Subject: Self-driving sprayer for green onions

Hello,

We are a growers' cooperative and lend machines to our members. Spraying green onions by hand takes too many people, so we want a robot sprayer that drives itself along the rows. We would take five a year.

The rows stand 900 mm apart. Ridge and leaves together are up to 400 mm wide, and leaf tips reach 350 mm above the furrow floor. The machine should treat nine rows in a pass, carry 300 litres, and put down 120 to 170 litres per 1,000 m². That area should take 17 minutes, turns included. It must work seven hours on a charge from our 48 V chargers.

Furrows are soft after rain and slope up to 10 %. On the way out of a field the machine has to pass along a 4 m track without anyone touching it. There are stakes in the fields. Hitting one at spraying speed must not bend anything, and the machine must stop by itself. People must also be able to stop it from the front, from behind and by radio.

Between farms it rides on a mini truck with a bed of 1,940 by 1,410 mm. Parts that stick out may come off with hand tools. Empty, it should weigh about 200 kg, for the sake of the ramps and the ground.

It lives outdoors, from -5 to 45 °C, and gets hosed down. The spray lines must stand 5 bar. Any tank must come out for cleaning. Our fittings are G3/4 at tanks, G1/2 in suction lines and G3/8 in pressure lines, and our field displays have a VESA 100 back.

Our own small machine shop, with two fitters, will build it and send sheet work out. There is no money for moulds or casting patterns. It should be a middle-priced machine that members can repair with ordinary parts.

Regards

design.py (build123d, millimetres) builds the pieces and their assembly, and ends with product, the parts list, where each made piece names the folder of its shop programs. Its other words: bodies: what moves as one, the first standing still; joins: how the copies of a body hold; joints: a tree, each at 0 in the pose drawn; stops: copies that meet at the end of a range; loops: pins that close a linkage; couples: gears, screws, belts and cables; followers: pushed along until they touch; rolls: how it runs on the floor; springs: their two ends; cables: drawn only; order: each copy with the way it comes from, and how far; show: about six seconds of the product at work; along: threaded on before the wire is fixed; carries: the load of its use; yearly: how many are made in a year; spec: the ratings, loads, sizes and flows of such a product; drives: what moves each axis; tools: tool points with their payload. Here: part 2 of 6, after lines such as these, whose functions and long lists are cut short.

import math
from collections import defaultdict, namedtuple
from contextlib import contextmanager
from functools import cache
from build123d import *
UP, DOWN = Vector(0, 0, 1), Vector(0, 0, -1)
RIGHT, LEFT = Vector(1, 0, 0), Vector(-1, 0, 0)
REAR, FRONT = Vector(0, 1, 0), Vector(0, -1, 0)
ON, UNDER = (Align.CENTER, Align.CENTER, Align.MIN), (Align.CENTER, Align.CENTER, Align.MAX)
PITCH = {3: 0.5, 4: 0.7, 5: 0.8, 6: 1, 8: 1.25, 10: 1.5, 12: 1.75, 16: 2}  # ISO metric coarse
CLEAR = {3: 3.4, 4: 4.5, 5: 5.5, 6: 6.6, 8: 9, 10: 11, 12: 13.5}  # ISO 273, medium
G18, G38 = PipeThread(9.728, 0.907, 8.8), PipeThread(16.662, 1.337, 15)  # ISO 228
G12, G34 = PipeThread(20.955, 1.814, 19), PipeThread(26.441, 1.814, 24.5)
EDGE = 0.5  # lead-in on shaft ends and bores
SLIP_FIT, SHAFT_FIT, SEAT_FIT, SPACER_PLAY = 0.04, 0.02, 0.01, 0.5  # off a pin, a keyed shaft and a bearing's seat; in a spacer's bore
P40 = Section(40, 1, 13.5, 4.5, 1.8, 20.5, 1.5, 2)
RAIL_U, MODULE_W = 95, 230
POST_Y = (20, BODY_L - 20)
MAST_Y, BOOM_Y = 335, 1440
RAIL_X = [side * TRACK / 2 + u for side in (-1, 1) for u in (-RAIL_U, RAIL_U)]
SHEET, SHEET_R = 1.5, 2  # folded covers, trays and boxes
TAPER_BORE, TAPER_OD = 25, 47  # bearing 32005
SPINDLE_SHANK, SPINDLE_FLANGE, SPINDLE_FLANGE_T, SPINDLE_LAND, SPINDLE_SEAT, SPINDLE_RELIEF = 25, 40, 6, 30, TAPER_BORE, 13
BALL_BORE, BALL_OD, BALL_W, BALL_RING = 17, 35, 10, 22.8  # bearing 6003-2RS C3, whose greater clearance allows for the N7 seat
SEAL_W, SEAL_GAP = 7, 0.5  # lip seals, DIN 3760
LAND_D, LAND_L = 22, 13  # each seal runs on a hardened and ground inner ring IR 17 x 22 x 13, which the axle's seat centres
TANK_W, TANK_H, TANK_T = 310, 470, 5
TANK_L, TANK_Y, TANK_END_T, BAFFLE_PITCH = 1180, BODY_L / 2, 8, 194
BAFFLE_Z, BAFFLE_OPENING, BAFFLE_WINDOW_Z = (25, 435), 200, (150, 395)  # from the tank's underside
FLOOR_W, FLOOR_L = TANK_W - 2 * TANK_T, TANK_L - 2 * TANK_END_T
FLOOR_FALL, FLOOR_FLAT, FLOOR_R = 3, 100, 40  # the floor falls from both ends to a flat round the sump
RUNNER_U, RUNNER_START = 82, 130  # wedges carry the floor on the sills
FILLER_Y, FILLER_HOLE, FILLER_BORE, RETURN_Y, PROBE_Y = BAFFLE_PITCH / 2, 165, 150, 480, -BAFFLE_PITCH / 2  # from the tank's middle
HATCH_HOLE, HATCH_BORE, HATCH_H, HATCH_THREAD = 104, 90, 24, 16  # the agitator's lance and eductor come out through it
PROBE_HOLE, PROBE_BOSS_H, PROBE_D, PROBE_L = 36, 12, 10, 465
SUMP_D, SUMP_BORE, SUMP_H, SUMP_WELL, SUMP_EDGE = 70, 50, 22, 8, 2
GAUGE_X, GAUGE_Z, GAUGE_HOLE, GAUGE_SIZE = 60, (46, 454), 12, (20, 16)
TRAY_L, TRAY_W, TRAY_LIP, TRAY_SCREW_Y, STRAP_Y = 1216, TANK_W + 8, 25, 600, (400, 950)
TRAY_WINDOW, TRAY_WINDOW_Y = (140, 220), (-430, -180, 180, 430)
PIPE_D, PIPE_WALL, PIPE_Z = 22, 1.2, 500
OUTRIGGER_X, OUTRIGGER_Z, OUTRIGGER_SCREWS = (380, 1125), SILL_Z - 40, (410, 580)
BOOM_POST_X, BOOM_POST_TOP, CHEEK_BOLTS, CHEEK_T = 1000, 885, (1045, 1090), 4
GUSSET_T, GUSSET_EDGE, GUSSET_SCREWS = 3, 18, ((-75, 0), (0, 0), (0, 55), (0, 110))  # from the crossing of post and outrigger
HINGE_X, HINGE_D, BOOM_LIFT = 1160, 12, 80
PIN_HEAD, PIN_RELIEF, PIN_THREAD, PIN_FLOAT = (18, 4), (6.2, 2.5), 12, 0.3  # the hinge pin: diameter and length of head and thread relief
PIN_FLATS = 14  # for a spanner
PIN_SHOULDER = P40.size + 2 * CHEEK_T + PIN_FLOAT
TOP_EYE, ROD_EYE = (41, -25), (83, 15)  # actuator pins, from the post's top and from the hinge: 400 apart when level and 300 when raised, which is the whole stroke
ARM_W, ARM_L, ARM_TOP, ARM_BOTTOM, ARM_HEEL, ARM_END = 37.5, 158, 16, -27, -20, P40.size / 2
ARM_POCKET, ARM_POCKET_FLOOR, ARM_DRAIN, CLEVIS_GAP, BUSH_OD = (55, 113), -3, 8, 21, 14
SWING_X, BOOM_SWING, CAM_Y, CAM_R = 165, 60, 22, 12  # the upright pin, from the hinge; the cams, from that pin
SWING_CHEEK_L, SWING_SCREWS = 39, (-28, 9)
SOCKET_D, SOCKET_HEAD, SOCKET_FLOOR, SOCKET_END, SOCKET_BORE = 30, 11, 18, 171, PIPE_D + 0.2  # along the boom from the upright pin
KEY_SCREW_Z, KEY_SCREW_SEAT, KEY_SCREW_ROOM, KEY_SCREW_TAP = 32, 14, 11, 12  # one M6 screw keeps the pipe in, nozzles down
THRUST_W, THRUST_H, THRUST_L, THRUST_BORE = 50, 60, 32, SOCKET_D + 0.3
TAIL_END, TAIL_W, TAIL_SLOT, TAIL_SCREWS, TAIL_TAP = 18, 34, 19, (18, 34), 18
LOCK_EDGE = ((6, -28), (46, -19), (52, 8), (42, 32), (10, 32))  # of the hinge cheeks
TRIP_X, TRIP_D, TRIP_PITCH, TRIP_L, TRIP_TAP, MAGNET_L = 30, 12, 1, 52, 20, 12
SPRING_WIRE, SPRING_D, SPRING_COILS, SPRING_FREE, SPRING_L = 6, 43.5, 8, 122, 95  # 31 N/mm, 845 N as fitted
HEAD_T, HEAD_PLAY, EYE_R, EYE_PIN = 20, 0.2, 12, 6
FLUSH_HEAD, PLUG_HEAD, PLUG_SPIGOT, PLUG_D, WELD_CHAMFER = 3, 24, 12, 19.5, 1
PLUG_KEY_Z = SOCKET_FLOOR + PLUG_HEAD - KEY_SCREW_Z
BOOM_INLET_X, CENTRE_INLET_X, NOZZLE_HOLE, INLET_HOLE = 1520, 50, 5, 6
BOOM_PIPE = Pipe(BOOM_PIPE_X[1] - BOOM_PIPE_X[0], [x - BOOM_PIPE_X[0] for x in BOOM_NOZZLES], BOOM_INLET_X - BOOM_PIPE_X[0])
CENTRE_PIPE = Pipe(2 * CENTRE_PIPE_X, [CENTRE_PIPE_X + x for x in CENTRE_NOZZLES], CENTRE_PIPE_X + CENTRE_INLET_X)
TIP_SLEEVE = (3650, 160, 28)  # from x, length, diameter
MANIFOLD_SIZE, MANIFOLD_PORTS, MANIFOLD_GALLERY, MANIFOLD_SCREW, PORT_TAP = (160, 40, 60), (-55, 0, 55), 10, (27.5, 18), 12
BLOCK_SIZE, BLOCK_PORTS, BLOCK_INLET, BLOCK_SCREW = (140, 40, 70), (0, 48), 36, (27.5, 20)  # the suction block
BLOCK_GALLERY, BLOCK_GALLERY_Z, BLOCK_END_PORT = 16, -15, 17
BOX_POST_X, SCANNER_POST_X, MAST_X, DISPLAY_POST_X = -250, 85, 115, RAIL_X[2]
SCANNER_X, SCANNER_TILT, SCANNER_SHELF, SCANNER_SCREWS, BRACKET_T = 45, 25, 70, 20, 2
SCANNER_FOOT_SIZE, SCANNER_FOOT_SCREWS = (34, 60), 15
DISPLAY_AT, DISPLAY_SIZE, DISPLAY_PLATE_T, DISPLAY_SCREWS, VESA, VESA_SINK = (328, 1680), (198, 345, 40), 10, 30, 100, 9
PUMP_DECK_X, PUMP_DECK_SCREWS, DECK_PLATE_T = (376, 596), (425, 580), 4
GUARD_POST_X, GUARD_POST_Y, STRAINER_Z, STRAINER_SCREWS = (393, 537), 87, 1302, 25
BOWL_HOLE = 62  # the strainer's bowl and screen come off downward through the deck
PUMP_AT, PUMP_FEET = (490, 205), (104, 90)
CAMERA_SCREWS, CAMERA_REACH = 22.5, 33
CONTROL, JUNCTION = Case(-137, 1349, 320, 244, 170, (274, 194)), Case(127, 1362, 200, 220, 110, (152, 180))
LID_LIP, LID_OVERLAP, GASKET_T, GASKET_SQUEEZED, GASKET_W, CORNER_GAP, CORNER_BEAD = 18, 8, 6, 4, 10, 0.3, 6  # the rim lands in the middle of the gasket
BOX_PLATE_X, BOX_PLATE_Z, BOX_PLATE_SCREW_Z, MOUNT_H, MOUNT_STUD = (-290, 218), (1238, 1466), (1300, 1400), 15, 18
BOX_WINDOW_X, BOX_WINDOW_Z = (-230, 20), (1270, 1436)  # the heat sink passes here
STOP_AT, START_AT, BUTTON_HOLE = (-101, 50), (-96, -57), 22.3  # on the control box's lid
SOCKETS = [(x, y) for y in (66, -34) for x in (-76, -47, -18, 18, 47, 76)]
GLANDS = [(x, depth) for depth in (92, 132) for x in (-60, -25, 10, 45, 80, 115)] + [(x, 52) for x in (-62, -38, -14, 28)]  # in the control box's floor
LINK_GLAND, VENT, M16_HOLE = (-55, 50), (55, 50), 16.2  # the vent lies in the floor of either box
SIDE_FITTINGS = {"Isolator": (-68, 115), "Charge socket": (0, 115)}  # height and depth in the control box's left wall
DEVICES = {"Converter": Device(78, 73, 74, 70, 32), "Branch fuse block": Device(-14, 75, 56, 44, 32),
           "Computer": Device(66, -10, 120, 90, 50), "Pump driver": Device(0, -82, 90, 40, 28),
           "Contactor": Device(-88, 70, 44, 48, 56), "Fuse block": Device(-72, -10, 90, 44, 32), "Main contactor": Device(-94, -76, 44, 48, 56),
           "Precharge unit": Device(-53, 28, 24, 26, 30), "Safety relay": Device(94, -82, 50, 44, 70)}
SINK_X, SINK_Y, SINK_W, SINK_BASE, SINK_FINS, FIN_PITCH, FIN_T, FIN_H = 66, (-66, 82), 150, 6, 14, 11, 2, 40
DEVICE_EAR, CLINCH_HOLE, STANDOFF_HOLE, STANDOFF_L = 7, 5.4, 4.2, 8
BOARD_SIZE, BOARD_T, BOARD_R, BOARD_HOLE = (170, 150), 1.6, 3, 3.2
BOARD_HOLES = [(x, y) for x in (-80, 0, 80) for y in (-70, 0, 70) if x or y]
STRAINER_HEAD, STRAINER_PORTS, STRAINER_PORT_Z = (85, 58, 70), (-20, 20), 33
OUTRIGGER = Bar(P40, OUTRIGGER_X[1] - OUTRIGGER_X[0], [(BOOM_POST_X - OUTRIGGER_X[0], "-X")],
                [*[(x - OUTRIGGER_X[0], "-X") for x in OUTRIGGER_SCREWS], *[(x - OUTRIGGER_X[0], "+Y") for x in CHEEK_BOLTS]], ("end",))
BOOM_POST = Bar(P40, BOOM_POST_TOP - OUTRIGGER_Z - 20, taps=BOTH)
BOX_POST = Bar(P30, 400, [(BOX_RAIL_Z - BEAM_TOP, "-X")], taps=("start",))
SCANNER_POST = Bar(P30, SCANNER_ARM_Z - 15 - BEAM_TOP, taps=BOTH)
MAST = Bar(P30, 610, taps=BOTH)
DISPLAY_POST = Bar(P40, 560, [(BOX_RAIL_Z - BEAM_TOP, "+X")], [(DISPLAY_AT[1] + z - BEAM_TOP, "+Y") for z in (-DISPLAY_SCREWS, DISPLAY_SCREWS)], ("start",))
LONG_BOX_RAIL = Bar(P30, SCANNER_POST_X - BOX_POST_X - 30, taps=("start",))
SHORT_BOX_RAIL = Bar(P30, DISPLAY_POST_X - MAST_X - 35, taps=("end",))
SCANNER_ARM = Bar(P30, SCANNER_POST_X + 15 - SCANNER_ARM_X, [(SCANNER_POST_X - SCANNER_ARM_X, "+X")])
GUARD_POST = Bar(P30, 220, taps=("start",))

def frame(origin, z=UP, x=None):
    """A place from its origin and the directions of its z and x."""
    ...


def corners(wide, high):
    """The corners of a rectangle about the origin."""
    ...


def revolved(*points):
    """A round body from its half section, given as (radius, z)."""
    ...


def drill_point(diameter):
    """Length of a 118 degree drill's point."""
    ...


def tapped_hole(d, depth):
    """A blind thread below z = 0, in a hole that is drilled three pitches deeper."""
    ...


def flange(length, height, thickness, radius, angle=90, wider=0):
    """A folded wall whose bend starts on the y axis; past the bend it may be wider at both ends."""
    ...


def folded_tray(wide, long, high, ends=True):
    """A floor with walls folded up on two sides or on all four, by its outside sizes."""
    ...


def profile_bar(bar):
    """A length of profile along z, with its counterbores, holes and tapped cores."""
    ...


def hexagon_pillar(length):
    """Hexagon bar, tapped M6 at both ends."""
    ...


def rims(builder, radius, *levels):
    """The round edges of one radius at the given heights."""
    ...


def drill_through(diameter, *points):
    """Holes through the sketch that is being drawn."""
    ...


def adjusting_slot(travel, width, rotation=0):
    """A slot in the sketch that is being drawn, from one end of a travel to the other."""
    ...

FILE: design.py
# ======== Tanks ========

def make_tank_tray():
    """Lies on the sills; its lips hold the tank sideways."""
    with BuildPart() as tray:
        add(folded_tray(TRAY_W, TRAY_L, TRAY_LIP, ends=False))
        with BuildSketch():
            with Locations(*[(0, y) for y in TRAY_WINDOW_Y]):
                RectangleRounded(*TRAY_WINDOW, 30)
            Circle(SUMP_D / 2 + 12)
            with Locations((0, -TRAY_L / 2)):  # the cables pass here
                RectangleRounded(164, 80, 8)
            with Locations(*corners(2 * RAIL_U, 2 * TRAY_SCREW_Y)):
                Circle(CLEAR[6] / 2)
        extrude(amount=SHEET, mode=Mode.SUBTRACT)
    return tray.part


def floor_slope():
    """Length of each half of the floor, from the start of its bend, as flange() counts it."""
    outside, fall = FLOOR_R + TANK_T, math.radians(FLOOR_FALL)
    return ((FLOOR_L - FLOOR_FLAT) / 2 - outside * math.sin(fall)) / math.cos(fall) + outside


def floor_rise(y):
    """Height of the floor's underside, this far from the sump."""
    fall = math.radians(FLOOR_FALL)
    return (y - FLOOR_FLAT / 2 - (FLOOR_R + TANK_T) * math.tan(fall / 2)) * math.tan(fall)


def make_tank_floor():
    """Bent hot, and welded in between the sides and the ends."""
    with BuildPart() as floor:
        Box(FLOOR_W, FLOOR_FLAT, TANK_T, align=ON)
        with PolarLocations(FLOOR_FLAT / 2, 2, 90):
            add(flange(FLOOR_W, floor_slope(), TANK_T, FLOOR_R, FLOOR_FALL))
        Hole(SUMP_BORE / 2)
    return floor.part


def make_tank_runner():
    """x runs from the sump toward an end, y up."""
    end = FLOOR_L / 2
    with BuildPart() as runner:
        with BuildSketch():
            Polygon((RUNNER_START, 0), (end, 0), (end, floor_rise(end)), (RUNNER_START, floor_rise(RUNNER_START)), align=None)
        extrude(amount=TANK_T)
    return runner.part


def make_tank_top():
    with BuildPart() as top:
        with BuildSketch():
            Rectangle(TANK_W, TANK_L)
            drill_through(FILLER_HOLE, (0, FILLER_Y))
            drill_through(HATCH_HOLE, (0, RETURN_Y))
            drill_through(PROBE_HOLE, (0, PROBE_Y))
        extrude(amount=TANK_T)
    return top.part


def tank_wall(wide, thickness):
    """y is up from the tank's underside."""
    with BuildPart() as wall:
        Box(wide, TANK_H - TANK_T, thickness, align=(Align.CENTER, Align.MIN, Align.MIN))
    return wall.part


def make_tank_side():
    return tank_wall(TANK_L, TANK_T)


def make_tank_end():
    return tank_wall(FLOOR_W, TANK_END_T)


def make_tank_rear_end():
    """With the holes for the sight gauge."""
    with BuildPart() as end:
        add(make_tank_end())
        with Locations(*[(-GAUGE_X, z) for z in GAUGE_Z]):
            Hole(GAUGE_HOLE / 2)
    return end.part


def make_tank_baffle():
    """An open frame that ties the sides together; the agitator's jet passes its arch, and rinse water runs under it."""
    low, high = BAFFLE_WINDOW_Z
    with BuildPart() as baffle:
        with BuildSketch():
            with Locations((0, sum(BAFFLE_Z) / 2)):
                Rectangle(FLOOR_W, BAFFLE_Z[1] - BAFFLE_Z[0])
            drill_through(BAFFLE_OPENING, (0, TANK_T))
            with Locations((0, (low + high) / 2)):
                RectangleRounded(BAFFLE_OPENING, high - low, 40, mode=Mode.SUBTRACT)
        extrude(amount=TANK_T)
    return baffle.part


def make_sump():
    """Welded under the floor, with the G3/4 outlet in the bottom of its well."""
    with BuildPart() as sump:
        Cylinder(SUMP_D / 2, SUMP_H, align=UNDER)
        chamfer(rims(sump, SUMP_D / 2, -SUMP_H), SUMP_EDGE)
        Cylinder(SUMP_BORE / 2, SUMP_WELL, align=UNDER, mode=Mode.SUBTRACT)
        Hole(G34.d / 2)
    return sump.part


# ======== Booms ========

def make_outrigger():
    return profile_bar(OUTRIGGER)


def make_boom_post():
    return profile_bar(BOOM_POST)


def make_post_gusset():
    """One on each face ties the boom post to the outrigger, against the actuator's pull; x runs outward and y up."""
    with BuildPart() as gusset:
        with BuildSketch() as outline:
            left, top, edge = GUSSET_SCREWS[0][0] - GUSSET_EDGE, GUSSET_SCREWS[-1][1] + GUSSET_EDGE, GUSSET_EDGE
            Polygon((left, -edge), (edge, -edge), (edge, top), (-edge, top), (left, edge), align=None)
            fillet(outline.vertices(), 8)
            drill_through(CLEAR[8], *GUSSET_SCREWS)
        extrude(amount=GUSSET_T)
    return gusset.part


def make_hinge_cheek():
    """Bolted to the outrigger; the origin is the hinge. Its nose holds the raised boom's tail."""
    start, level = CHEEK_BOLTS[0] - HINGE_X - 18, OUTRIGGER_Z - PIPE_Z
    with BuildPart() as cheek:
        with BuildSketch() as outline:
            Polygon((start, level - 18), (-12, level - 18), *LOCK_EDGE, (-60, level + 18), (start, level + 18), align=None)
            fillet(outline.vertices(), 8)
            Circle(HINGE_D / 2, mode=Mode.SUBTRACT)
            drill_through(CLEAR[8], *[(x - HINGE_X, level) for x in CHEEK_BOLTS])
        extrude(amount=CHEEK_T)
    return cheek.part


def make_hinge_pin():
    """Its shoulder is a little longer than the fork is wide, so the nut doesn't pinch the arm."""
    radius, (across, high), (relief_d, relief_l) = (HINGE_D - SLIP_FIT) / 2, PIN_HEAD, PIN_RELIEF
    with BuildPart() as pin:
        Cylinder(across / 2, high, align=ON)
        Cylinder(radius, PIN_SHOULDER, align=UNDER)
        with Locations((0, 0, -PIN_SHOULDER)):
            Cylinder(relief_d / 2, relief_l, align=UNDER)
        with Locations((0, 0, -PIN_SHOULDER - relief_l)):
            Cylinder(4, PIN_THREAD, align=UNDER)
        chamfer(rims(pin, across / 2, high) + rims(pin, radius, -PIN_SHOULDER), EDGE)
        chamfer(rims(pin, 4, -PIN_SHOULDER - relief_l - PIN_THREAD), 2 * EDGE)
        with PolarLocations(PIN_FLATS / 2, 2):
            Box(across, across, high, align=(Align.MIN, Align.CENTER, Align.MIN), mode=Mode.SUBTRACT)
    return pin.part


def eye_holes(x, z):
    """For a shoulder screw across a clevis: reamed in the ear at +y, tapped M5 in the other."""
    with Locations(frame((x, 0, z), REAR)):
        Cylinder(EYE_PIN / 2, ARM_W, align=ON, mode=Mode.SUBTRACT)
        Cylinder(2.5, ARM_W, align=UNDER, mode=Mode.SUBTRACT)


def arm_outline():
    eye_x, eye_z = ROD_EYE
    with BuildSketch(Plane.XZ) as outline:
        Polygon((ARM_HEEL, ARM_BOTTOM), (ARM_POCKET[0], ARM_BOTTOM), (ARM_POCKET[1], -ARM_END), (ARM_L, -ARM_END), (ARM_L, ARM_END), (eye_x + 26, ARM_END),
                (eye_x, eye_z + 14), (eye_x - 34, ARM_TOP), (-13, ARM_TOP), (ARM_HEEL, -8), align=None)
        fillet([corner for corner in outline.vertices() if ARM_HEEL < corner.X < ARM_L], 13)
    return outline.sketch


def arm_pocket():
    with BuildSketch(Plane.XY.offset(ARM_POCKET_FLOOR)) as pocket:
        with Locations((sum(ARM_POCKET) / 2, 0)):
            RectangleRounded(ARM_POCKET[1] - ARM_POCKET[0], CLEVIS_GAP, 5.5)
    return pocket.sketch


def arm_notch():
    """Room for the socket's heel; the two flanks stop its swing."""
    with BuildSketch() as notch:
        with Locations((SWING_X, 0)):
            Circle(SOCKET_D / 2 + 1)
            for swing in (-BOOM_SWING, BOOM_SWING):
                with Locations(Location((0, 0), swing)):
                    Rectangle(SOCKET_D, SOCKET_D, align=(Align.MIN, Align.CENTER))
    return notch.sketch


def swing_screws(x=0):
    return [(x + SWING_SCREWS[0], side * SWING_SCREWS[1]) for side in (-1, 1)]


def make_root_arm():
    """Turns on two bushes, takes the trip switch, and the actuator's rod in a pocket, and carries a swing cheek above and below its end."""
    eye_x, eye_z = ROD_EYE
    with BuildPart() as arm:
        extrude(arm_outline(), amount=ARM_W / 2, both=True)
        with Locations(frame((0, 0, 0), REAR)):
            Hole(BUSH_OD / 2)
        extrude(arm_pocket(), amount=50, mode=Mode.SUBTRACT)
        with Locations((eye_x, 0)):
            Hole(ARM_DRAIN / 2)
        eye_holes(eye_x, eye_z)
        with Locations((TRIP_X, 0, ARM_BOTTOM + TRIP_TAP)):
            Hole(TRIP_D / 2)
            Cylinder(TRIP_D / 2 + 0.25, 50, align=ON, mode=Mode.SUBTRACT)
        extrude(arm_notch(), amount=ARM_END, both=True, mode=Mode.SUBTRACT)
        with Locations(*swing_screws(SWING_X)):
            Hole(4)
    return arm.part


def make_swing_cheek():
    """Carries the upright pin, at the origin; its two round shoulders are the cams."""
    with BuildPart() as cheek:
        with BuildSketch() as outline:
            SlotCenterToCenter(2 * CAM_Y, 2 * CAM_R, rotation=90)
            Rectangle(SWING_CHEEK_L, ARM_W, align=(Align.MAX, Align.CENTER))
            fillet([corner for corner in outline.vertices() if abs(corner.Y) < CAM_Y - 1], 3)
            Circle(HINGE_D / 2, mode=Mode.SUBTRACT)
            drill_through(CLEAR[8], *swing_screws())
        extrude(amount=CHEEK_T)
    return cheek.part


def make_boom_socket():
    """Swings on two bushes about y, and holds the pipe along z; collar, spring and nut sit on its barrel."""
    bore = SOCKET_BORE / 2
    with BuildPart() as socket:
        with Locations(frame((0, 0, 0), REAR)):
            Cylinder(SOCKET_D / 2, ARM_W)
        with Locations((0, 0, SOCKET_HEAD)):
            Box(2 * ARM_W, 2 * ARM_W, SOCKET_D, align=ON, mode=Mode.SUBTRACT)
            Box(SOCKET_D, ARM_W, SOCKET_HEAD, align=UNDER)
            Cylinder(SOCKET_D / 2, SOCKET_END - SOCKET_HEAD, align=ON)
        chamfer(rims(socket, SOCKET_D / 2, SOCKET_END), 2 * EDGE)
        add(revolved((0, SOCKET_FLOOR), (bore, SOCKET_FLOOR), (bore, SOCKET_END - EDGE), (bore + EDGE, SOCKET_END), (0, SOCKET_END)), mode=Mode.SUBTRACT)
        with Locations(frame((0, 0, 0), REAR)):
            Hole(BUSH_OD / 2)
        with Locations(frame((KEY_SCREW_SEAT, 0, KEY_SCREW_Z), RIGHT)):
            Cylinder(KEY_SCREW_ROOM / 2, SOCKET_D, align=ON, mode=Mode.SUBTRACT)
            Cylinder(CLEAR[6] / 2, KEY_SCREW_SEAT, align=UNDER, mode=Mode.SUBTRACT)
    return socket.part


def thrust_slot_depth():
    return KEY_SCREW_Z + KEY_SCREW_ROOM / 2 - CAM_R


def tail_screws():
    """Along the boom from the collar's cam face, and across it."""
    return [(THRUST_L / 2 + along, across) for along, across in corners(*TAIL_SCREWS)]


def collar_travel():
    return CAM_Y * math.sin(math.radians(BOOM_SWING))


def make_thrust_collar():
    """Slides on the socket's barrel, with its face on the cams; the key screw's head in its slot keeps it square. Either side takes the tail, so it serves both booms."""
    with BuildPart() as collar:
        Box(THRUST_W, THRUST_H, THRUST_L, align=ON)
        Hole(THRUST_BORE / 2)
        chamfer(rims(collar, THRUST_BORE / 2, 0), EDGE)
        Box(THRUST_W, KEY_SCREW_ROOM, thrust_slot_depth(), align=(Align.MIN, Align.CENTER, Align.MIN), mode=Mode.SUBTRACT)
        with Locations(*[frame(Vector(x, 0, z) + way * THRUST_H / 2, way) for way in (FRONT, REAR) for z, x in tail_screws()]):
            add(tapped_hole(6, TAIL_TAP), mode=Mode.SUBTRACT)
    return collar.part


def make_boom_tail():
    """x runs along the boom from the upright pin, whose nut stands in the slot."""
    end, front, wide = TAIL_END - SWING_X, CAM_R + THRUST_L, THRUST_W / 2
    with BuildPart() as tail:
        with BuildSketch() as outline:
            Polygon((end, -TAIL_W / 2), (end + 50, -TAIL_W / 2), (-CAM_Y, -wide), (front, -wide), (front, wide), (-CAM_Y, wide), (end + 50, TAIL_W / 2), (end, TAIL_W / 2), align=None)
            fillet(outline.vertices(), 4)
            adjusting_slot((-math.ceil(collar_travel()), 0), TAIL_SLOT)
            drill_through(CLEAR[6], *[(CAM_R + x, y) for x, y in tail_screws()])
            drill_through(TRIP_D, (TRIP_X - SWING_X, 0))
        extrude(amount=CHEEK_T)
    return tail.part


def make_boom_spring():
    with BuildPart() as spring:
        Cylinder(SPRING_D / 2, SPRING_L, align=ON)
        Hole(SPRING_D / 2 - SPRING_WIRE)
    return spring.part


def head_outline():
    (eye_x, eye_z), face = TOP_EYE, P40.size / 2
    with BuildSketch(Plane.XZ) as outline:
        Polygon((-face, 0), (face + HEAD_PLAY, 0), (face + HEAD_PLAY, eye_z - EYE_R), (eye_x + EYE_R, eye_z - EYE_R), (eye_x + EYE_R, 0),
                (eye_x + EYE_R - HEAD_T, HEAD_T), (-face, HEAD_T), align=None)
        fillet([corner for corner in outline.vertices() if corner.X > face + 1], EYE_R)
    return outline.sketch


def make_post_head():
    """Caps the boom post; its two ears hang outside the post and take the actuator's upper eye."""
    with BuildPart() as head:
        extrude(head_outline(), amount=ARM_W / 2, both=True)
        Box(200, CLEVIS_GAP, 100, align=UNDER, mode=Mode.SUBTRACT)
        Hole(CLEAR[8] / 2)
        eye_holes(*TOP_EYE)
    return head.part


def spray_pipe(length, nozzles, inlet):
    """Along z. All its holes lie toward +x, which is the rear: on the neutral axis, where its weight doesn't stress it."""
    with BuildPart() as pipe:
        Cylinder(PIPE_D / 2, length, align=ON)
        Hole(PIPE_D / 2 - PIPE_WALL)
        with Locations(*[frame((0, 0, z), RIGHT) for z in nozzles]):
            Cylinder(NOZZLE_HOLE / 2, PIPE_D, align=ON, mode=Mode.SUBTRACT)
        with Locations(frame((0, 0, inlet), RIGHT)):
            Cylinder(INLET_HOLE / 2, PIPE_D, align=ON, mode=Mode.SUBTRACT)
    return pipe.part


def make_boom_pipe():
    # Full, it sags 55 at the tip, which the actuator trims out; it is drawn straight
    return spray_pipe(*BOOM_PIPE)


def make_centre_pipe():
    return spray_pipe(*CENTRE_PIPE)


def pipe_end(head):
    """Welded into a pipe; the seam lies in the head's chamfer, and is dressed flush and pickled with paste."""
    with BuildPart() as end:
        Cylinder(PIPE_D / 2, head, align=ON)
        Cylinder(PLUG_D / 2, PLUG_SPIGOT, align=UNDER)
        chamfer(rims(end, PLUG_D / 2, -PLUG_SPIGOT) + rims(end, PIPE_D / 2, head), EDGE)
        chamfer(rims(end, PIPE_D / 2, 0), WELD_CHAMFER)
    return end.part


def make_pipe_plug():
    """Shuts a boom pipe's root; its blind thread for the key screw is welded in line with the pipe's holes."""
    with BuildPart() as plug:
        add(pipe_end(PLUG_HEAD))
        with Locations(frame((PIPE_D / 2, 0, PLUG_KEY_Z), RIGHT)):
            add(tapped_hole(6, KEY_SCREW_TAP), mode=Mode.SUBTRACT)
    return plug.part


def make_flush_end():
    """At a pipe's free end, tapped G3/8 for the flush plug once it is welded in."""
    with BuildPart() as end:
        add(pipe_end(FLUSH_HEAD))
        Hole(G38.d / 2)
    return end.part


def make_tip_sleeve():
    _, length, diameter = TIP_SLEEVE
    with BuildPart() as sleeve:
        Cylinder(diameter / 2, length, align=ON)
        Hole(PIPE_D / 2 + 0.1)
    return sleeve.part


def make_manifold():
    """A gallery along x joins three G3/8 ports above with three below; its mouth takes the relief valve."""
    long, deep, high = MANIFOLD_SIZE
    gallery = long / 2 - MANIFOLD_PORTS[0]
    with BuildPart() as block:
        Box(long, deep, high)
        with Locations(*[(x, 0) for x in MANIFOLD_PORTS]):
            Hole(G38.drill / 2)
            with Locations(frame((0, 0, high / 2)), frame((0, 0, -high / 2), DOWN)):
                Cylinder(G38.d / 2, PORT_TAP, align=UNDER, mode=Mode.SUBTRACT)
        with Locations(frame((long / 2, 0, 0), RIGHT)):
            Cylinder(MANIFOLD_GALLERY / 2, gallery, align=UNDER, mode=Mode.SUBTRACT)
            Cylinder(G38.drill / 2, long / 2 - MANIFOLD_PORTS[-1], align=UNDER, mode=Mode.SUBTRACT)
            Cylinder(G38.d / 2, PORT_TAP, align=UNDER, mode=Mode.SUBTRACT)
        with Locations(*[frame((x * MANIFOLD_SCREW[0], 0, MANIFOLD_SCREW[1]), REAR) for x in (-1, 1)]):
            Hole(CLEAR[6] / 2)
    return block.part


def block_ports():
    """The mouths of the suction block's G1/2 ports."""
    long, deep, high = BLOCK_SIZE
    top = {name: frame((x, 0, high / 2)) for name, x in zip(("pump", "relief"), BLOCK_PORTS)}
    return {"left": frame((-long / 2, 0, BLOCK_GALLERY_Z), LEFT, UP), "right": frame((BLOCK_INLET, -deep / 2, BLOCK_GALLERY_Z), FRONT, UP),
            **top, "drain": frame((0, 0, -high / 2), DOWN)}


def port_depth(name):
    """From a mouth to the gallery's axis; the gallery is drilled on from the left tank's port."""
    _, deep, high = BLOCK_SIZE
    return {"left": BLOCK_END_PORT, "right": deep / 2, "drain": high / 2 + BLOCK_GALLERY_Z}.get(name, high / 2 - BLOCK_GALLERY_Z)


def make_suction_block():
    """The lowest point of the circuit: both tanks balance through it, and drain from it."""
    radius, gallery = BLOCK_GALLERY / 2, BLOCK_SIZE[0] / 2 + BLOCK_PORTS[-1]
    with BuildPart() as block:
        Box(*BLOCK_SIZE)
        for name, mouth in block_ports().items():
            with Locations(mouth):
                Cylinder(G12.drill / 2, port_depth(name), align=UNDER, mode=Mode.SUBTRACT)
                Cylinder(G12.d / 2, PORT_TAP, align=UNDER, mode=Mode.SUBTRACT)
        with Locations(block_ports()["left"]):
            add(revolved((0, 0), (radius, 0), (radius, -gallery), (0, -gallery - drill_point(BLOCK_GALLERY))), mode=Mode.SUBTRACT)
        with Locations(*[frame((x * BLOCK_SCREW[0], 0, BLOCK_SCREW[1]), REAR) for x in (-1, 1)]):
            Hole(CLEAR[6] / 2)
    return block.part


# ======== On top of the portal ========

def make_box_post():
    return profile_bar(BOX_POST)


def make_scanner_post():
    return profile_bar(SCANNER_POST)


def make_mast():
    return profile_bar(MAST)


def make_display_post():
    return profile_bar(DISPLAY_POST)


def make_long_box_rail():
    return profile_bar(LONG_BOX_RAIL)


def make_short_box_rail():
    return profile_bar(SHORT_BOX_RAIL)


def make_scanner_arm():
    return profile_bar(SCANNER_ARM)


def make_guard_post():
    return profile_bar(GUARD_POST)


def scanner_seat():
    """The middle of the bracket's shelf, on the outside of its bend."""
    outside = SHEET_R + BRACKET_T
    return Pos(SCANNER_FOOT_SIZE[0] / 2, 0, outside) * Rot(0, -SCANNER_TILT, 0) * Pos(SCANNER_SHELF / 2 + 2, 0, -outside)


def make_scanner_bracket():
    """A foot on the arm and a shelf that tilts the scanner toward the ridge."""
    with BuildPart() as bracket:
        Box(*SCANNER_FOOT_SIZE, BRACKET_T, align=ON)
        with Locations((SCANNER_FOOT_SIZE[0] / 2, 0)):
            add(flange(SCANNER_FOOT_SIZE[1], SCANNER_SHELF, BRACKET_T, SHEET_R, SCANNER_TILT))
        with Locations((0, -SCANNER_FOOT_SCREWS), (0, SCANNER_FOOT_SCREWS)):
            Cylinder(CLEAR[6] / 2, 10, mode=Mode.SUBTRACT)
        with Locations(*[scanner_seat() * Pos(0, y) for y in (-SCANNER_SCREWS, SCANNER_SCREWS)]):
            Cylinder(CLEAR[4] / 2, 10, mode=Mode.SUBTRACT)
    return bracket.part


def make_camera_roof():
    """Lies on the front beam; the camera hangs under its front edge."""
    with BuildPart() as roof:
        with BuildSketch():
            with Locations((0, 16)):
                RectangleRounded(96, CAMERA_REACH + 32, 4, align=(Align.CENTER, Align.MAX))
            drill_through(CLEAR[6], (-30, 0), (30, 0))
            drill_through(CLEAR[4], *[(x, -CAMERA_REACH) for x in (-CAMERA_SCREWS, CAMERA_SCREWS)])
        extrude(amount=BRACKET_T)
    return roof.part


def make_display_plate():
    """VESA 100, countersunk so that it lies flat on the post."""
    with BuildPart() as plate:
        with BuildSketch():
            RectangleRounded(VESA + 24, VESA + 24, 8)
            drill_through(8, *[(DISPLAY_POST_X - DISPLAY_AT[0], y) for y in (-DISPLAY_SCREWS, DISPLAY_SCREWS)])
        extrude(amount=DISPLAY_PLATE_T)
        with Locations(*[(x, y, DISPLAY_PLATE_T) for x, y in corners(VESA, VESA)]):
            CounterSinkHole(CLEAR[4] / 2, VESA_SINK / 2, counter_sink_angle=90)
    return plate.part


def make_pump_deck():
    """Spans the front beam and the mast beam, drawn in the robot's x and y."""
    with BuildPart() as deck:
        with BuildSketch():
            with Locations((sum(PUMP_DECK_X) / 2, 0)):
                RectangleRounded(PUMP_DECK_X[1] - PUMP_DECK_X[0], MAST_Y + 20, 6, align=(Align.CENTER, Align.MIN))
            drill_through(CLEAR[6], *[(x, y) for x in PUMP_DECK_SCREWS for y in (POST_Y[0], MAST_Y)])
            drill_through(CLEAR[8], *[(x, GUARD_POST_Y) for x in GUARD_POST_X])
            drill_through(26, (RAIL_X[3], MAST_Y))
            drill_through(BOWL_HOLE, (sum(GUARD_POST_X) / 2, GUARD_POST_Y + 15 - STRAINER_HEAD[1] / 2))
            with Locations(PUMP_AT):
                drill_through(CLEAR[6], *corners(*PUMP_FEET))
                RectangleRounded(70, 150, 20, mode=Mode.SUBTRACT)
        extrude(amount=DECK_PLATE_T)
    return deck.part


def make_strainer_strap():
    """Bridges the guard posts and carries the suction strainer."""
    span = GUARD_POST_X[1] - GUARD_POST_X[0]
    with BuildPart() as strap:
        with BuildSketch():
            RectangleRounded(span + 28, 26, 4)
            drill_through(CLEAR[6], *[(x, 0) for x in (-span / 2, -STRAINER_SCREWS, STRAINER_SCREWS, span / 2)])
        extrude(amount=DECK_PLATE_T)
    return strap.part


def make_box_plate():
    """Carries both boxes on rubber mounts, drawn in the robot's x and z."""
    with BuildPart() as plate:
        with BuildSketch():
            with Locations((sum(BOX_PLATE_X) / 2, sum(BOX_PLATE_Z) / 2)):
                RectangleRounded(BOX_PLATE_X[1] - BOX_PLATE_X[0], BOX_PLATE_Z[1] - BOX_PLATE_Z[0], 8)
            with Locations((sum(BOX_WINDOW_X) / 2, sum(BOX_WINDOW_Z) / 2)):
                RectangleRounded(BOX_WINDOW_X[1] - BOX_WINDOW_X[0], BOX_WINDOW_Z[1] - BOX_WINDOW_Z[0], 20, mode=Mode.SUBTRACT)
            drill_through(CLEAR[6], *[(x, z) for x in (BOX_POST_X, MAST_X) for z in BOX_PLATE_SCREW_Z])
            for case in (CONTROL, JUNCTION):
                with Locations((case.x, case.z)):
                    drill_through(CLEAR[6], *corners(*case.pillars))
        extrude(amount=DECK_PLATE_T)
    return plate.part


def shell_size(case):
    return case.w - 2 * LID_OVERLAP, case.h - 2 * LID_OVERLAP


def device_screws(device):
    return [(device.x + side * (device.w / 2 + DEVICE_EAR), device.y) for side in (-1, 1)]


def back_screws(in_sink):
    """The devices' screws that go into the heat sink, or the others, which have clinch nuts."""
    return [(x, y) for device in DEVICES.values() for x, y in device_screws(device)
            if (abs(x - SINK_X) < SINK_W / 2 and SINK_Y[0] < y < SINK_Y[1]) == in_sink]


def sink_section():
    with BuildSketch() as section:
        Rectangle(SINK_W, SINK_BASE, align=(Align.CENTER, Align.MIN))
        with GridLocations(FIN_PITCH, 0, SINK_FINS, 1):
            Rectangle(FIN_T, SINK_BASE + FIN_H, align=(Align.CENTER, Align.MIN))
    return section.sketch


def sink_screws():
    return [Vector(x - SINK_X, 0, y - SINK_Y[0]) for x, y in back_screws(True)]


def make_heat_sink():
    """A length of finned profile, upright along z; its threads open between the fins."""
    with BuildPart() as sink:
        extrude(sink_section(), amount=SINK_Y[1] - SINK_Y[0])
        with Locations(*[frame(screw, FRONT) for screw in sink_screws()]):
            Hole(2, SINK_BASE)
    return sink.part


def wall_holes(diameter, places):
    with Locations(*places):
        Cylinder(diameter / 2, 4 * SHEET, mode=Mode.SUBTRACT)


def floor_fitting(case, x, depth):
    """A place on the outside of a box's lower wall."""
    return frame((x, -shell_size(case)[1] / 2, depth), FRONT)


def side_fitting(case, y, depth):
    """A place on the outside of a box's left wall."""
    return frame((-shell_size(case)[0] / 2, y, depth), LEFT)

def make_control_box():
    """Its back lies on z = 0 and y is up."""
    with BuildPart() as box:
        add(folded_tray(*shell_size(CONTROL), CONTROL.depth))
        wall_holes(CLEAR[6], corners(*CONTROL.pillars))
        wall_holes(CLINCH_HOLE, back_screws(False))
        wall_holes(CLEAR[4], back_screws(True))
        wall_holes(M16_HOLE, [floor_fitting(CONTROL, *gland) for gland in (*GLANDS, VENT)])
        wall_holes(BUTTON_HOLE, [side_fitting(CONTROL, *spot) for spot in SIDE_FITTINGS.values()])
    return box.part


def make_junction_box():
    with BuildPart() as box:
        add(folded_tray(*shell_size(JUNCTION), JUNCTION.depth))
        wall_holes(CLEAR[6], corners(*JUNCTION.pillars))
        wall_holes(STANDOFF_HOLE, BOARD_HOLES)
        wall_holes(M16_HOLE, [floor_fitting(JUNCTION, *fitting) for fitting in (LINK_GLAND, VENT)])
    return box.part


def box_lid(case, diameter, fittings):
    """Its face lies on z = 0; seen from outside, x runs to the left."""
    with BuildPart() as lid:
        add(folded_tray(case.w, case.h, LID_LIP))
        wall_holes(CLEAR[6], corners(*case.pillars))
        wall_holes(diameter, [(-x, y) for x, y in fittings])
    return lid.part


def make_control_lid():
    return box_lid(CONTROL, BUTTON_HOLE, [STOP_AT, START_AT])


def make_junction_lid():
    return box_lid(JUNCTION, M16_HOLE, SOCKETS)


def lid_gasket(case):
    """A foam frame in the lid, on which the shell's rim presses."""
    wide, high = case.w - 2 * (SHEET + SHEET_R), case.h - 2 * (SHEET + SHEET_R)
    with BuildPart() as gasket:
        with BuildSketch():
            Rectangle(wide, high)
            RectangleRounded(wide - 2 * GASKET_W, high - 2 * GASKET_W, 3, mode=Mode.SUBTRACT)
        extrude(amount=GASKET_T)
    return gasket.part


def make_control_gasket():
    return lid_gasket(CONTROL)


def make_junction_gasket():
    return lid_gasket(JUNCTION)


def pillar_length(case):
    """A pillar stands on a nylon washer, which seals the hole for its stud."""
    return case.depth - SHEET - WASHER[6][2] + GASKET_SQUEEZED


def make_control_pillar():
    return hexagon_pillar(pillar_length(CONTROL))


def make_junction_pillar():
    return hexagon_pillar(pillar_length(JUNCTION))


def make_spray_board():
    with BuildPart() as board:
        with BuildSketch():
            RectangleRounded(*BOARD_SIZE, BOARD_R)
            drill_through(BOARD_HOLE, *BOARD_HOLES)
        extrude(amount=BOARD_T)
    return board.part


# ======== Units from catalogues, to their data sheets ========

HAMMER_THREAD = 6  # thread diameter
HAMMER_L = 16  # length of the hammer head, across the groove
HAMMER_W = 7.8  # width of the head, which passes the opening
HAMMER_B = 4.2  # thickness under the lips
HAMMER_BEVEL = 1.8  # bevel at the head's lower ends
HAMMER_RIB = 1.6  # height of the neck that stands in the opening


def make_hammer_nut():
    with BuildPart() as nut:
        with BuildSketch(Plane.YZ):
            with BuildLine():
                Polyline((-HAMMER_L / 2, 0), (-HAMMER_L / 2, HAMMER_BEVEL - HAMMER_B), (HAMMER_BEVEL - HAMMER_L / 2, -HAMMER_B), (HAMMER_L / 2 - HAMMER_BEVEL, -HAMMER_B), (HAMMER_L / 2, HAMMER_BEVEL - HAMMER_B), (HAMMER_L / 2, 0), close=True)
            make_face()
        extrude(amount=HAMMER_W / 2, both=True)
        with BuildSketch() as plan:
            Rectangle(HAMMER_W, HAMMER_L)
            fillet([v for v in plan.vertices() if v.X * v.Y > 0], HAMMER_W * 0.45)  # two corners are round, so that it can turn one way
        extrude(amount=-HAMMER_B, mode=Mode.INTERSECT)
        with BuildSketch() as neck:
            Rectangle(HAMMER_W, HAMMER_W)
            fillet([v for v in neck.vertices() if v.X * v.Y > 0], HAMMER_W * 0.45)  # the neck's other corners stop it at a quarter turn
        extrude(amount=HAMMER_RIB)
        Cylinder(HAMMER_THREAD / 2, 4 * HAMMER_B, mode=Mode.SUBTRACT)
    return nut.part


SLOT_NUT_L = 22  # length along the groove
SLOT_NUT_W = 13.5  # width under the lips
SLOT_NUT_B = 6.4  # thickness under the lips
SLOT_NUT_EDGE = 4  # height of the upright sides, above the bevels
SLOT_NUT_NECK = 7.8  # width of the rib that stands in the opening
SLOT_NUT_RIB = 1.2  # height of that rib
SLOT_NUT_END = 8  # from the thread's axis to the near end
SLOT_NUT_BALL = 3.5  # diameter of the sprung ball
SLOT_NUT_OUT = 1.3  # the ball stands out, pressed in by the groove's floor


def make_slot_nut(thread):
    low = SLOT_NUT_W / 2 - (SLOT_NUT_B - SLOT_NUT_EDGE)  # half the width of the underside, between 45 degree bevels
    with BuildPart() as nut:
        with BuildSketch(Plane.YZ.offset(-SLOT_NUT_END)):
            with BuildLine():
                Polyline((-SLOT_NUT_W / 2, 0), (-SLOT_NUT_W / 2, -SLOT_NUT_EDGE), (-low, -SLOT_NUT_B), (low, -SLOT_NUT_B), (SLOT_NUT_W / 2, -SLOT_NUT_EDGE), (SLOT_NUT_W / 2, 0),
                         (SLOT_NUT_NECK / 2, 0), (SLOT_NUT_NECK / 2, SLOT_NUT_RIB), (-SLOT_NUT_NECK / 2, SLOT_NUT_RIB), (-SLOT_NUT_NECK / 2, 0), close=True)
            make_face()
        extrude(amount=SLOT_NUT_L)
        with Locations((SLOT_NUT_L - SLOT_NUT_END - SLOT_NUT_BALL / 2 - 0.6, 0, SLOT_NUT_BALL / 2 - SLOT_NUT_B - SLOT_NUT_OUT)):
            Sphere(SLOT_NUT_BALL / 2)  # the sprung ball, which presses on the groove's floor
        Cylinder(thread / 2, 4 * SLOT_NUT_B, mode=Mode.SUBTRACT)
    return nut.part


ACTUATOR_RET = 300  # pin to pin, drawn in; with the stroke added when out
ACTUATOR_TOP = 238  # from the rear eye to the tube's end
ACTUATOR_PIN = 6.4  # pin holes
ACTUATOR_LUG = 20  # rear eye's width and thickness
ACTUATOR_ROD = 20  # rod diameter, also the front eye's thickness
ACTUATOR_TUBE = 33  # tube diameter
ACTUATOR_MOTOR = 38  # motor diameter plus 4
ACTUATOR_OFF = 38  # tube's axis to motor's axis
ACTUATOR_CAN = 58  # motor length above the gearbox
ACTUATOR_GEAR = 30  # gearbox height


def make_actuator_housing():
    low = ACTUATOR_LUG / 2 + 4  # gearbox's underside
    top = ACTUATOR_TOP
    with BuildPart() as housing:
        with BuildSketch(Plane.XY.offset(low)):
            with Locations((-ACTUATOR_OFF / 2, 0)):
                SlotCenterToCenter(ACTUATOR_OFF, ACTUATOR_MOTOR + 6)
        extrude(amount=ACTUATOR_GEAR)
        fillet(housing.edges().group_by(Axis.Z)[0] + housing.edges().group_by(Axis.Z)[-1], 2.5)
        with BuildSketch(Plane.XY.offset(low + ACTUATOR_GEAR * 0.6)):
            with Locations((-ACTUATOR_OFF / 2, 0)):
                SlotCenterToCenter(ACTUATOR_OFF, ACTUATOR_MOTOR + 7)
                SlotCenterToCenter(ACTUATOR_OFF, ACTUATOR_MOTOR + 5, mode=Mode.SUBTRACT)
        extrude(amount=0.6, mode=Mode.SUBTRACT)  # gearbox joint
        with Locations((0, 0, low / 2 + 1)):
            Box(ACTUATOR_LUG, ACTUATOR_LUG, low + 2)
        with Locations(Location((0, 0, 0), (90, 0, 0))):
            Cylinder(ACTUATOR_LUG / 2, ACTUATOR_LUG)
            Cylinder(ACTUATOR_PIN / 2, 2 * ACTUATOR_LUG, mode=Mode.SUBTRACT)
        with Locations((-ACTUATOR_OFF * 0.9, 0, low - 5)):
            Cylinder(5, 12)  # cable gland
        with Locations((0, 0, (low + ACTUATOR_GEAR + top) / 2)):
            Cylinder(ACTUATOR_TUBE / 2, top - low - ACTUATOR_GEAR)
        with Locations((0, 0, top - 7)):
            Cylinder(ACTUATOR_TUBE / 2 + 1.5, 14)  # end cap with the wiper
        with Locations((0, 0, low + ACTUATOR_GEAR)):  # drawn in, the rod stands on this floor
            Cylinder(ACTUATOR_ROD / 2 + 0.15, ACTUATOR_RET, align=(Align.CENTER, Align.CENTER, Align.MIN), mode=Mode.SUBTRACT)
    return housing.part


def make_actuator_motor():
    with BuildPart() as motor:
        with Locations((-ACTUATOR_OFF, 0, ACTUATOR_LUG / 2 + 4 + ACTUATOR_GEAR)):
            Cylinder(ACTUATOR_MOTOR / 2 - 2, ACTUATOR_CAN, align=(Align.CENTER, Align.CENTER, Align.MIN))
            fillet(motor.edges().group_by(Axis.Z)[-1], 3)
    return motor.part


def make_actuator_rod():
    with BuildPart() as rod:
        with Locations((0, 0, ACTUATOR_RET + ACTUATOR_ROD / 2)):
            Cylinder(ACTUATOR_ROD / 2, ACTUATOR_RET + ACTUATOR_ROD / 2 - ACTUATOR_LUG / 2 - 4 - ACTUATOR_GEAR, align=(Align.CENTER, Align.CENTER, Align.MAX))
        chamfer(rod.edges().group_by(Axis.Z)[-1], 2)
        with Locations(Location((0, 0, ACTUATOR_RET), (90, 0, 0))):
            Cylinder(ACTUATOR_PIN / 2, 2 * ACTUATOR_ROD, mode=Mode.SUBTRACT)
    return rod.part


WHEEL_D = 260  # diameter, inflated
WHEEL_W = 85  # tyre width, inflated
WHEEL_BEAD = 100  # rim diameter under the tyre's beads
WHEEL_RW = 55  # rim width between its flanges
WHEEL_MID = 37.5  # the tyre's middle above z = 0
WHEEL_THICK = 8  # tyre thickness at the tread
WHEEL_HUB = 75  # hub length over the bearings' inner rings
WHEEL_BORE = 20  # bearings' bore, for the axle
WHEEL_SEAT = 47  # bearings' outside diameter
WHEEL_WIDE = 14  # width of one bearing
WHEEL_PCD = 78  # circle of the four rim bolts


def make_wheel_rim():
    with BuildPart() as rim:
        with Locations((0, 0, WHEEL_MID)):
            Cylinder(WHEEL_BEAD / 2, WHEEL_RW + 5)
        with Locations((0, 0, WHEEL_MID + WHEEL_RW / 2 + 1.25), (0, 0, WHEEL_MID - WHEEL_RW / 2 - 1.25)):
            Cylinder(WHEEL_BEAD / 2 + 11, 2.5)  # flanges
        with Locations((0, 0, WHEEL_MID)):
            Cylinder(WHEEL_BEAD / 2 - 2.5, WHEEL_RW + 5, mode=Mode.SUBTRACT)
            Cylinder(WHEEL_BEAD / 2 - 2, 4)  # the two halves meet here
            Cylinder(WHEEL_SEAT / 2 + 2.5, WHEEL_HUB - 2)
            with PolarLocations(WHEEL_PCD / 2, 4, 45):
                Cylinder(4, 24)  # M8 bolts and nuts
            Cylinder(WHEEL_SEAT / 2 - 2, WHEEL_HUB, mode=Mode.SUBTRACT)
        with BuildSketch(Plane.XY.offset(WHEEL_MID - 8)):
            with PolarLocations(WHEEL_PCD / 2, 4, 45):
                RegularPolygon(7.5, 6)
        extrude(amount=16)
        with Locations((0, 0, 1 + WHEEL_WIDE / 2), (0, 0, WHEEL_HUB - 1 - WHEEL_WIDE / 2)):
            Cylinder(WHEEL_SEAT / 2, WHEEL_WIDE, mode=Mode.SUBTRACT)  # bearing seats
        with Locations(Location((WHEEL_BEAD / 2, 0, WHEEL_MID + 9), (0, 90, 0))):
            Cylinder(4.5, 12, mode=Mode.SUBTRACT)  # valve hole
    return rim.part


def make_wheel_bearings():
    with BuildPart() as bearings:
        with Locations((0, 0, WHEEL_HUB / 2)):
            Cylinder(WHEEL_BORE / 2 + 2.5, WHEEL_HUB)  # inner rings and the spacer tube between them
        with Locations((0, 0, 1 + WHEEL_WIDE / 2), (0, 0, WHEEL_HUB - 1 - WHEEL_WIDE / 2)):
            Cylinder(WHEEL_SEAT / 2, WHEEL_WIDE)
        with Locations((0, 0, WHEEL_HUB / 2)):
            Cylinder(WHEEL_BORE / 2, WHEEL_HUB, mode=Mode.SUBTRACT)
    return bearings.part


def make_wheel_tyre():
    middle, tall = (WHEEL_D + WHEEL_BEAD) / 4, (WHEEL_D - WHEEL_BEAD) / 4
    with BuildPart() as tyre:
        with BuildSketch(Plane.XZ):
            with Locations((middle, WHEEL_MID)):
                RectangleRounded(2 * tall, WHEEL_W, tall * 0.94)
            with Locations((WHEEL_BEAD / 2 + 8, WHEEL_MID)):
                Rectangle(16, WHEEL_RW)
            with Locations((middle, WHEEL_MID)):
                RectangleRounded(2 * (tall - WHEEL_THICK), WHEEL_W - WHEEL_THICK * 1.4, (tall - WHEEL_THICK) * 0.94, mode=Mode.SUBTRACT)
            with Locations((WHEEL_BEAD / 2 + 8, WHEEL_MID)):
                Rectangle(20, WHEEL_RW - 26, mode=Mode.SUBTRACT)  # open between the beads
            with Locations((WHEEL_BEAD / 2 + 4, WHEEL_MID + WHEEL_RW), (WHEEL_BEAD / 2 + 4, WHEEL_MID - WHEEL_RW)):
                Rectangle(16, WHEEL_RW, mode=Mode.SUBTRACT)  # room for the rim's flanges
            with Locations(*[(WHEEL_D / 2 - k * k * WHEEL_W * 0.006, WHEEL_MID + k * WHEEL_W * 0.07) for k in (-5, -3, -1, 1, 3, 5)]):
                Rectangle(8, 2.5, mode=Mode.SUBTRACT)  # tread grooves
        revolve(axis=Axis.Z)
    return tyre.part


def make_wheel_tube():
    middle, tall = (WHEEL_D + WHEEL_BEAD) / 4, (WHEEL_D - WHEEL_BEAD) / 4 - WHEEL_THICK - 0.4
    wide, bend = WHEEL_W / 2 - WHEEL_THICK * 0.7 - 0.4, WHEEL_BEAD / 2 - 10
    with BuildPart() as tube:
        with Locations(Location((middle - tall - (middle - tall - bend) / 2 + 0.5, 0, WHEEL_MID + 9), (0, 90, 0))):
            Cylinder(4, middle - tall - bend + 5)  # valve, through the rim
        with Locations((bend, 0, WHEEL_MID + 20)):
            Cylinder(4, 30)  # bent out to the side, with its cap
        with BuildSketch(Plane.XZ):
            with Locations((middle, WHEEL_MID)):
                RectangleRounded(2 * tall, 2 * wide, tall * 0.94)
        revolve(axis=Axis.Z)
        with BuildSketch(Plane.XZ):
            with Locations((middle, WHEEL_MID)):
                RectangleRounded(2 * tall - 4, 2 * wide - 4, tall * 0.94 - 2)
        revolve(axis=Axis.Z, mode=Mode.SUBTRACT)
    return tube.part


UNIT_A = 130  # length of the flange
UNIT_W = 68  # width of the flange
UNIT_E = 99  # bolt spacing
UNIT_HOLE = 16  # bolt hole
UNIT_G = 14  # flange thickness
UNIT_HUB = 27  # height of the housing
UNIT_I = 16  # height of the bearing's middle
UNIT_BORE = 25  # shaft diameter
UNIT_SEAT = 52  # ball seat of the insert
UNIT_B = 34.1  # inner ring's length
UNIT_SHORT = 14.3  # inner ring from the middle to its short end
UNIT_BO = 17  # insert's outer ring width
UNIT_RIM = 33.7  # inner ring's outside
UNIT_GRUB = 6  # two grub screws, 120 degrees apart
UNIT_KEY = 3  # hexagon key for them
UNIT_END = 5  # grub screws from the long end


def make_bearing_unit_housing():
    with BuildPart() as housing:
        with BuildSketch():
            Circle(UNIT_W / 2)
            with Locations((-UNIT_E / 2, 0), (UNIT_E / 2, 0)):
                Circle((UNIT_A - UNIT_E) / 2)
            make_hull()
        extrude(amount=UNIT_G)
        fillet(housing.edges().group_by(Axis.Z)[-1], 1.5)
        with Locations((0, 0, UNIT_G)):
            Cone(UNIT_W / 2 - 2, 0.46 * UNIT_W, UNIT_HUB - UNIT_G, align=(Align.CENTER, Align.CENTER, Align.MIN))
        with Locations(Pos(0, 0, (UNIT_G + UNIT_HUB) / 2 + 1) * Rot(0, 0, -50) * Rot(0, 90, 0)):  # the grease nipple
            Cylinder(3.5, UNIT_W / 2 + 4, align=(Align.CENTER, Align.CENTER, Align.MIN))
            Cylinder(2.2, UNIT_W / 2 + 8, align=(Align.CENTER, Align.CENTER, Align.MIN))
        with Locations((0, 0, UNIT_I)):
            Sphere(UNIT_SEAT / 2 + 0.05, mode=Mode.SUBTRACT)  # the insert swivels in this seat
        with Locations((0, 0, UNIT_I / 2)):
            Box(UNIT_SEAT + 0.1, UNIT_BO + 0.6, UNIT_I, mode=Mode.SUBTRACT)  # the insert goes in here, turned on edge
        Cylinder(0.43 * UNIT_W, 0.7 * UNIT_G, mode=Mode.SUBTRACT)  # the back is hollow
        with Locations((-UNIT_E / 2, 0), (UNIT_E / 2, 0)):
            Cylinder(UNIT_HOLE / 2, 3 * UNIT_G, mode=Mode.SUBTRACT)
    return housing.part


def make_bearing_unit_outer_ring():
    with BuildPart() as ring:
        Sphere(UNIT_SEAT / 2)
        Cylinder(UNIT_SEAT, UNIT_BO, mode=Mode.INTERSECT)
        Cylinder(UNIT_RIM / 2 + 0.05, UNIT_BO, mode=Mode.SUBTRACT)
        with Locations((0, 0, -UNIT_BO / 2), (0, 0, UNIT_BO / 2)):
            Cylinder(0.2 * UNIT_RIM + 0.3 * UNIT_SEAT, 2.4, mode=Mode.SUBTRACT)  # the seals lie a little deep
    return Pos(0, 0, UNIT_I) * ring.part


def make_bearing_unit_inner_ring():
    with BuildPart() as ring:
        Cylinder(UNIT_RIM / 2, UNIT_B, align=(Align.CENTER, Align.CENTER, Align.MIN))
        chamfer(ring.edges().filter_by(GeomType.CIRCLE), 0.6)
        Cylinder(UNIT_BORE / 2, 3 * UNIT_B, mode=Mode.SUBTRACT)
        for turn in (-100, 20):
            side = Pos(0, 0, UNIT_B - UNIT_END) * Rot(0, 0, turn) * Pos(UNIT_RIM / 2, 0, 0) * Rot(0, 90, 0)
            with Locations(side):
                Cylinder(UNIT_GRUB / 2, 1.6, mode=Mode.SUBTRACT)  # a grub screw, just under the surface
            with BuildSketch(Plane(side)):
                RegularPolygon(UNIT_KEY / math.sqrt(3), 6)
            extrude(amount=-3, mode=Mode.SUBTRACT)
    return Pos(0, 0, UNIT_I - UNIT_SHORT) * ring.part


TAPER_T = 15  # width in all, back to back
TAPER_B = 15  # width of the inner ring
TAPER_CW = 11.5  # width of the outer ring
TAPER_RI = 0.6  # inner ring: corner radius at the back, smallest
TAPER_RO = 0.6  # outer ring: corner radius at the back, smallest
TAPER_ROLLER = 5.2  # roller diameter, middle
TAPER_N = 19  # rollers
TAPER_ANGLE = 16  # outer raceway from the axis
TAPER_LEAN = 14  # roller axis from the shaft's axis
TAPER_APEX = -65.2  # height where the cones meet
TAPER_S = 74.45  # from there to the roller's middle


def make_taper_bearing_outer_ring():
    slope = math.tan(math.radians(TAPER_ANGLE))
    with BuildPart() as ring:
        Cylinder(TAPER_OD / 2, TAPER_CW, align=(Align.CENTER, Align.CENTER, Align.MIN))
        fillet(ring.edges().filter_by(GeomType.CIRCLE).sort_by(Axis.Z)[0], TAPER_RO)
        Cone(0.04 - TAPER_APEX * slope, 0.04 + (TAPER_CW - TAPER_APEX) * slope, TAPER_CW, align=(Align.CENTER, Align.CENTER, Align.MIN), mode=Mode.SUBTRACT)
    return ring.part


def make_taper_bearing_inner_ring():
    half = math.radians(TAPER_ANGLE - TAPER_LEAN)  # the roller's own taper
    slope = math.tan(math.radians(TAPER_LEAN) - half)
    long = 0.68 * TAPER_B
    low, high = TAPER_T - 0.87 * TAPER_B, TAPER_T - 0.19 * TAPER_B  # the raceway lies between two ribs
    r_low, r_high = (low - TAPER_APEX) * slope + 0.05, (high - TAPER_APEX) * slope + 0.05
    cage = (TAPER_BORE + TAPER_OD) / 4 + 0.2 * TAPER_ROLLER
    flare = 0.41 * TAPER_B * math.tan(math.radians(TAPER_LEAN))
    with BuildPart() as ring:
        with Locations((0, 0, (low + high) / 2)):
            Cone(cage - flare, cage + flare, 0.82 * TAPER_B)
            Cone(cage - flare - 0.12 * TAPER_ROLLER, cage + flare - 0.12 * TAPER_ROLLER, 0.82 * TAPER_B, mode=Mode.SUBTRACT)
        with Locations(*[Rot(0, 0, 360 * k / TAPER_N) * Pos(0, 0, TAPER_APEX) * Rot(0, TAPER_LEAN, 0) * Pos(0, 0, TAPER_S) for k in range(TAPER_N)]):
            Cone((TAPER_S - long / 2) * math.tan(half), (TAPER_S + long / 2) * math.tan(half), long)
        with BuildSketch(Plane.XZ):
            Polygon((TAPER_BORE / 2, TAPER_T - TAPER_B), (r_low + 0.12 * TAPER_ROLLER, TAPER_T - TAPER_B), (r_low + 0.12 * TAPER_ROLLER, low), (r_low, low), (r_high, high),
                    (r_high + 0.35 * TAPER_ROLLER, high), (r_high + 0.35 * TAPER_ROLLER, TAPER_T), (TAPER_BORE / 2, TAPER_T), align=None)
        revolve(axis=Axis.Z)
        fillet(ring.edges().filter_by(GeomType.CIRCLE).group_by(Axis.Z)[-1].sort_by(SortBy.RADIUS)[0], TAPER_RI)
    return ring.part


def lip_seal(shaft, housing):
    r, h, w = shaft / 2, (housing - shaft) / 2, SEAL_W  # h is the room between shaft and housing
    ring = [(0.93, 0), (1, 0.1), (1, 0.9), (0.93, 1), (0.76, 1), (0.72, 0.95), (0.72, 0.28)]
    # the lip touches the shaft at 0.72 of the width: steep (45 deg) on the oil side, shallow (25 deg) on the air side
    lip = [(0.3, 0.28), (0.25, 0.42), (0.3, 0.56), (0.3, 0.76), (0.36, 0.8), (0.36, 0.88), (0.3, 0.95), (0.23, 0.95), (0, 0.72), (0.205, 0.28), (0.22, 0)]
    with BuildPart() as seal:
        with BuildSketch(Plane.XZ):
            with BuildLine():
                Polyline(*[(r + a * h, b * w) for a, b in ring], *[(r + a * w, b * w) for a, b in lip], close=True)
            make_face()
            with Locations((r + 0.34 * w, 0.66 * w)):
                Circle(0.07 * w)  # the garter spring, in its groove, a little to the air side of the edge
            with BuildLine():
                Polyline(*[(r + a * w, b * w) for a, b in [(0.25, 0.02), (0.25, 0.2), (0, 0.1), (0, 0.04)]], close=True)
            make_face()
        revolve(axis=Axis.Z)
    return seal.part


def make_swivel_seal():
    return lip_seal(SPINDLE_LAND, TAPER_OD)


def make_roller_seal():
    return lip_seal(LAND_D, BALL_OD)


def make_seal_land():
    with BuildPart() as land:
        add(tube(BALL_BORE, LAND_D, 0, LAND_L))
        chamfer(rims(land, LAND_D / 2, 0, LAND_L), EDGE)
    return land.part


LASH_D = 8  # thread, major diameter
LASH_L = 13  # thread length below the collar
LASH_COLLAR = 20  # collar diameter
LASH_E = 6  # collar height
LASH_OUTER = 36  # ring, outer diameter
LASH_INNER = 20  # ring, inner diameter
LASH_H = 36  # from the seat to the ring's top


def make_lashing_eye():
    wire = (LASH_OUTER - LASH_INNER) / 2
    with BuildPart() as bolt:
        Cylinder(LASH_D / 2, LASH_L, align=UNDER)
        chamfer(bolt.faces().sort_by(Axis.Z)[0].edges(), PITCH[LASH_D] * 0.6)
        Cylinder(LASH_COLLAR / 2, 0.45 * LASH_E, align=ON)
        with Locations((0, 0, 0.45 * LASH_E)):  # the collar rises as a cone into the ring
            Cone(0.49 * LASH_COLLAR, 0.28 * wire, 0.55 * LASH_E, align=ON)
        with Locations(frame((0, 0, LASH_H - LASH_OUTER / 2), FRONT)):
            Torus(LASH_OUTER / 2 - wire / 2, wire / 2)
    return bolt.part


STOP_D = 22  # threaded body in the hole
STOP_COLLAR = 29.5  # collar diameter
STOP_COLLAR_H = 11  # collar height
STOP_HEAD = 40  # mushroom head diameter
STOP_HEAD_H = 19  # head height
STOP_RISE = 39  # head's top above the panel, without a key
STOP_TRAVEL = 5  # travel to the latch
STOP_PANEL = 2  # panel thickness that it is drawn for
STOP_MAX_PANEL = 5  # thickest panel
STOP_NUT = 29  # fixing ring diameter
STOP_NUT_H = 6  # fixing ring height
STOP_DEEP = 47  # depth behind the panel's front, without solder tabs
STOP_BLOCK_W = 10  # width of one contact block
STOP_BLOCK_L = 38  # length of the contact blocks
STOP_BLOCKS = 2  # contact blocks side by side
STOP_SCREW = 5.5  # head of a terminal screw, turned from behind


def make_stop_button_body():
    with BuildPart() as body:
        Cylinder(STOP_COLLAR / 2, STOP_COLLAR_H, align=(Align.CENTER, Align.CENTER, Align.MIN))
        fillet(body.edges().group_by(Axis.Z)[-1], 1.2)
        Cylinder(STOP_D / 2, STOP_MAX_PANEL + STOP_NUT_H + 2, rotation=(180, 0, 0), align=(Align.CENTER, Align.CENTER, Align.MIN))
        with Locations((0, 0, STOP_COLLAR_H)):
            Cylinder(0.41 * STOP_D + 0.15, 2 * STOP_TRAVEL + 2, mode=Mode.SUBTRACT)  # the head's stem slides here
    return body.part
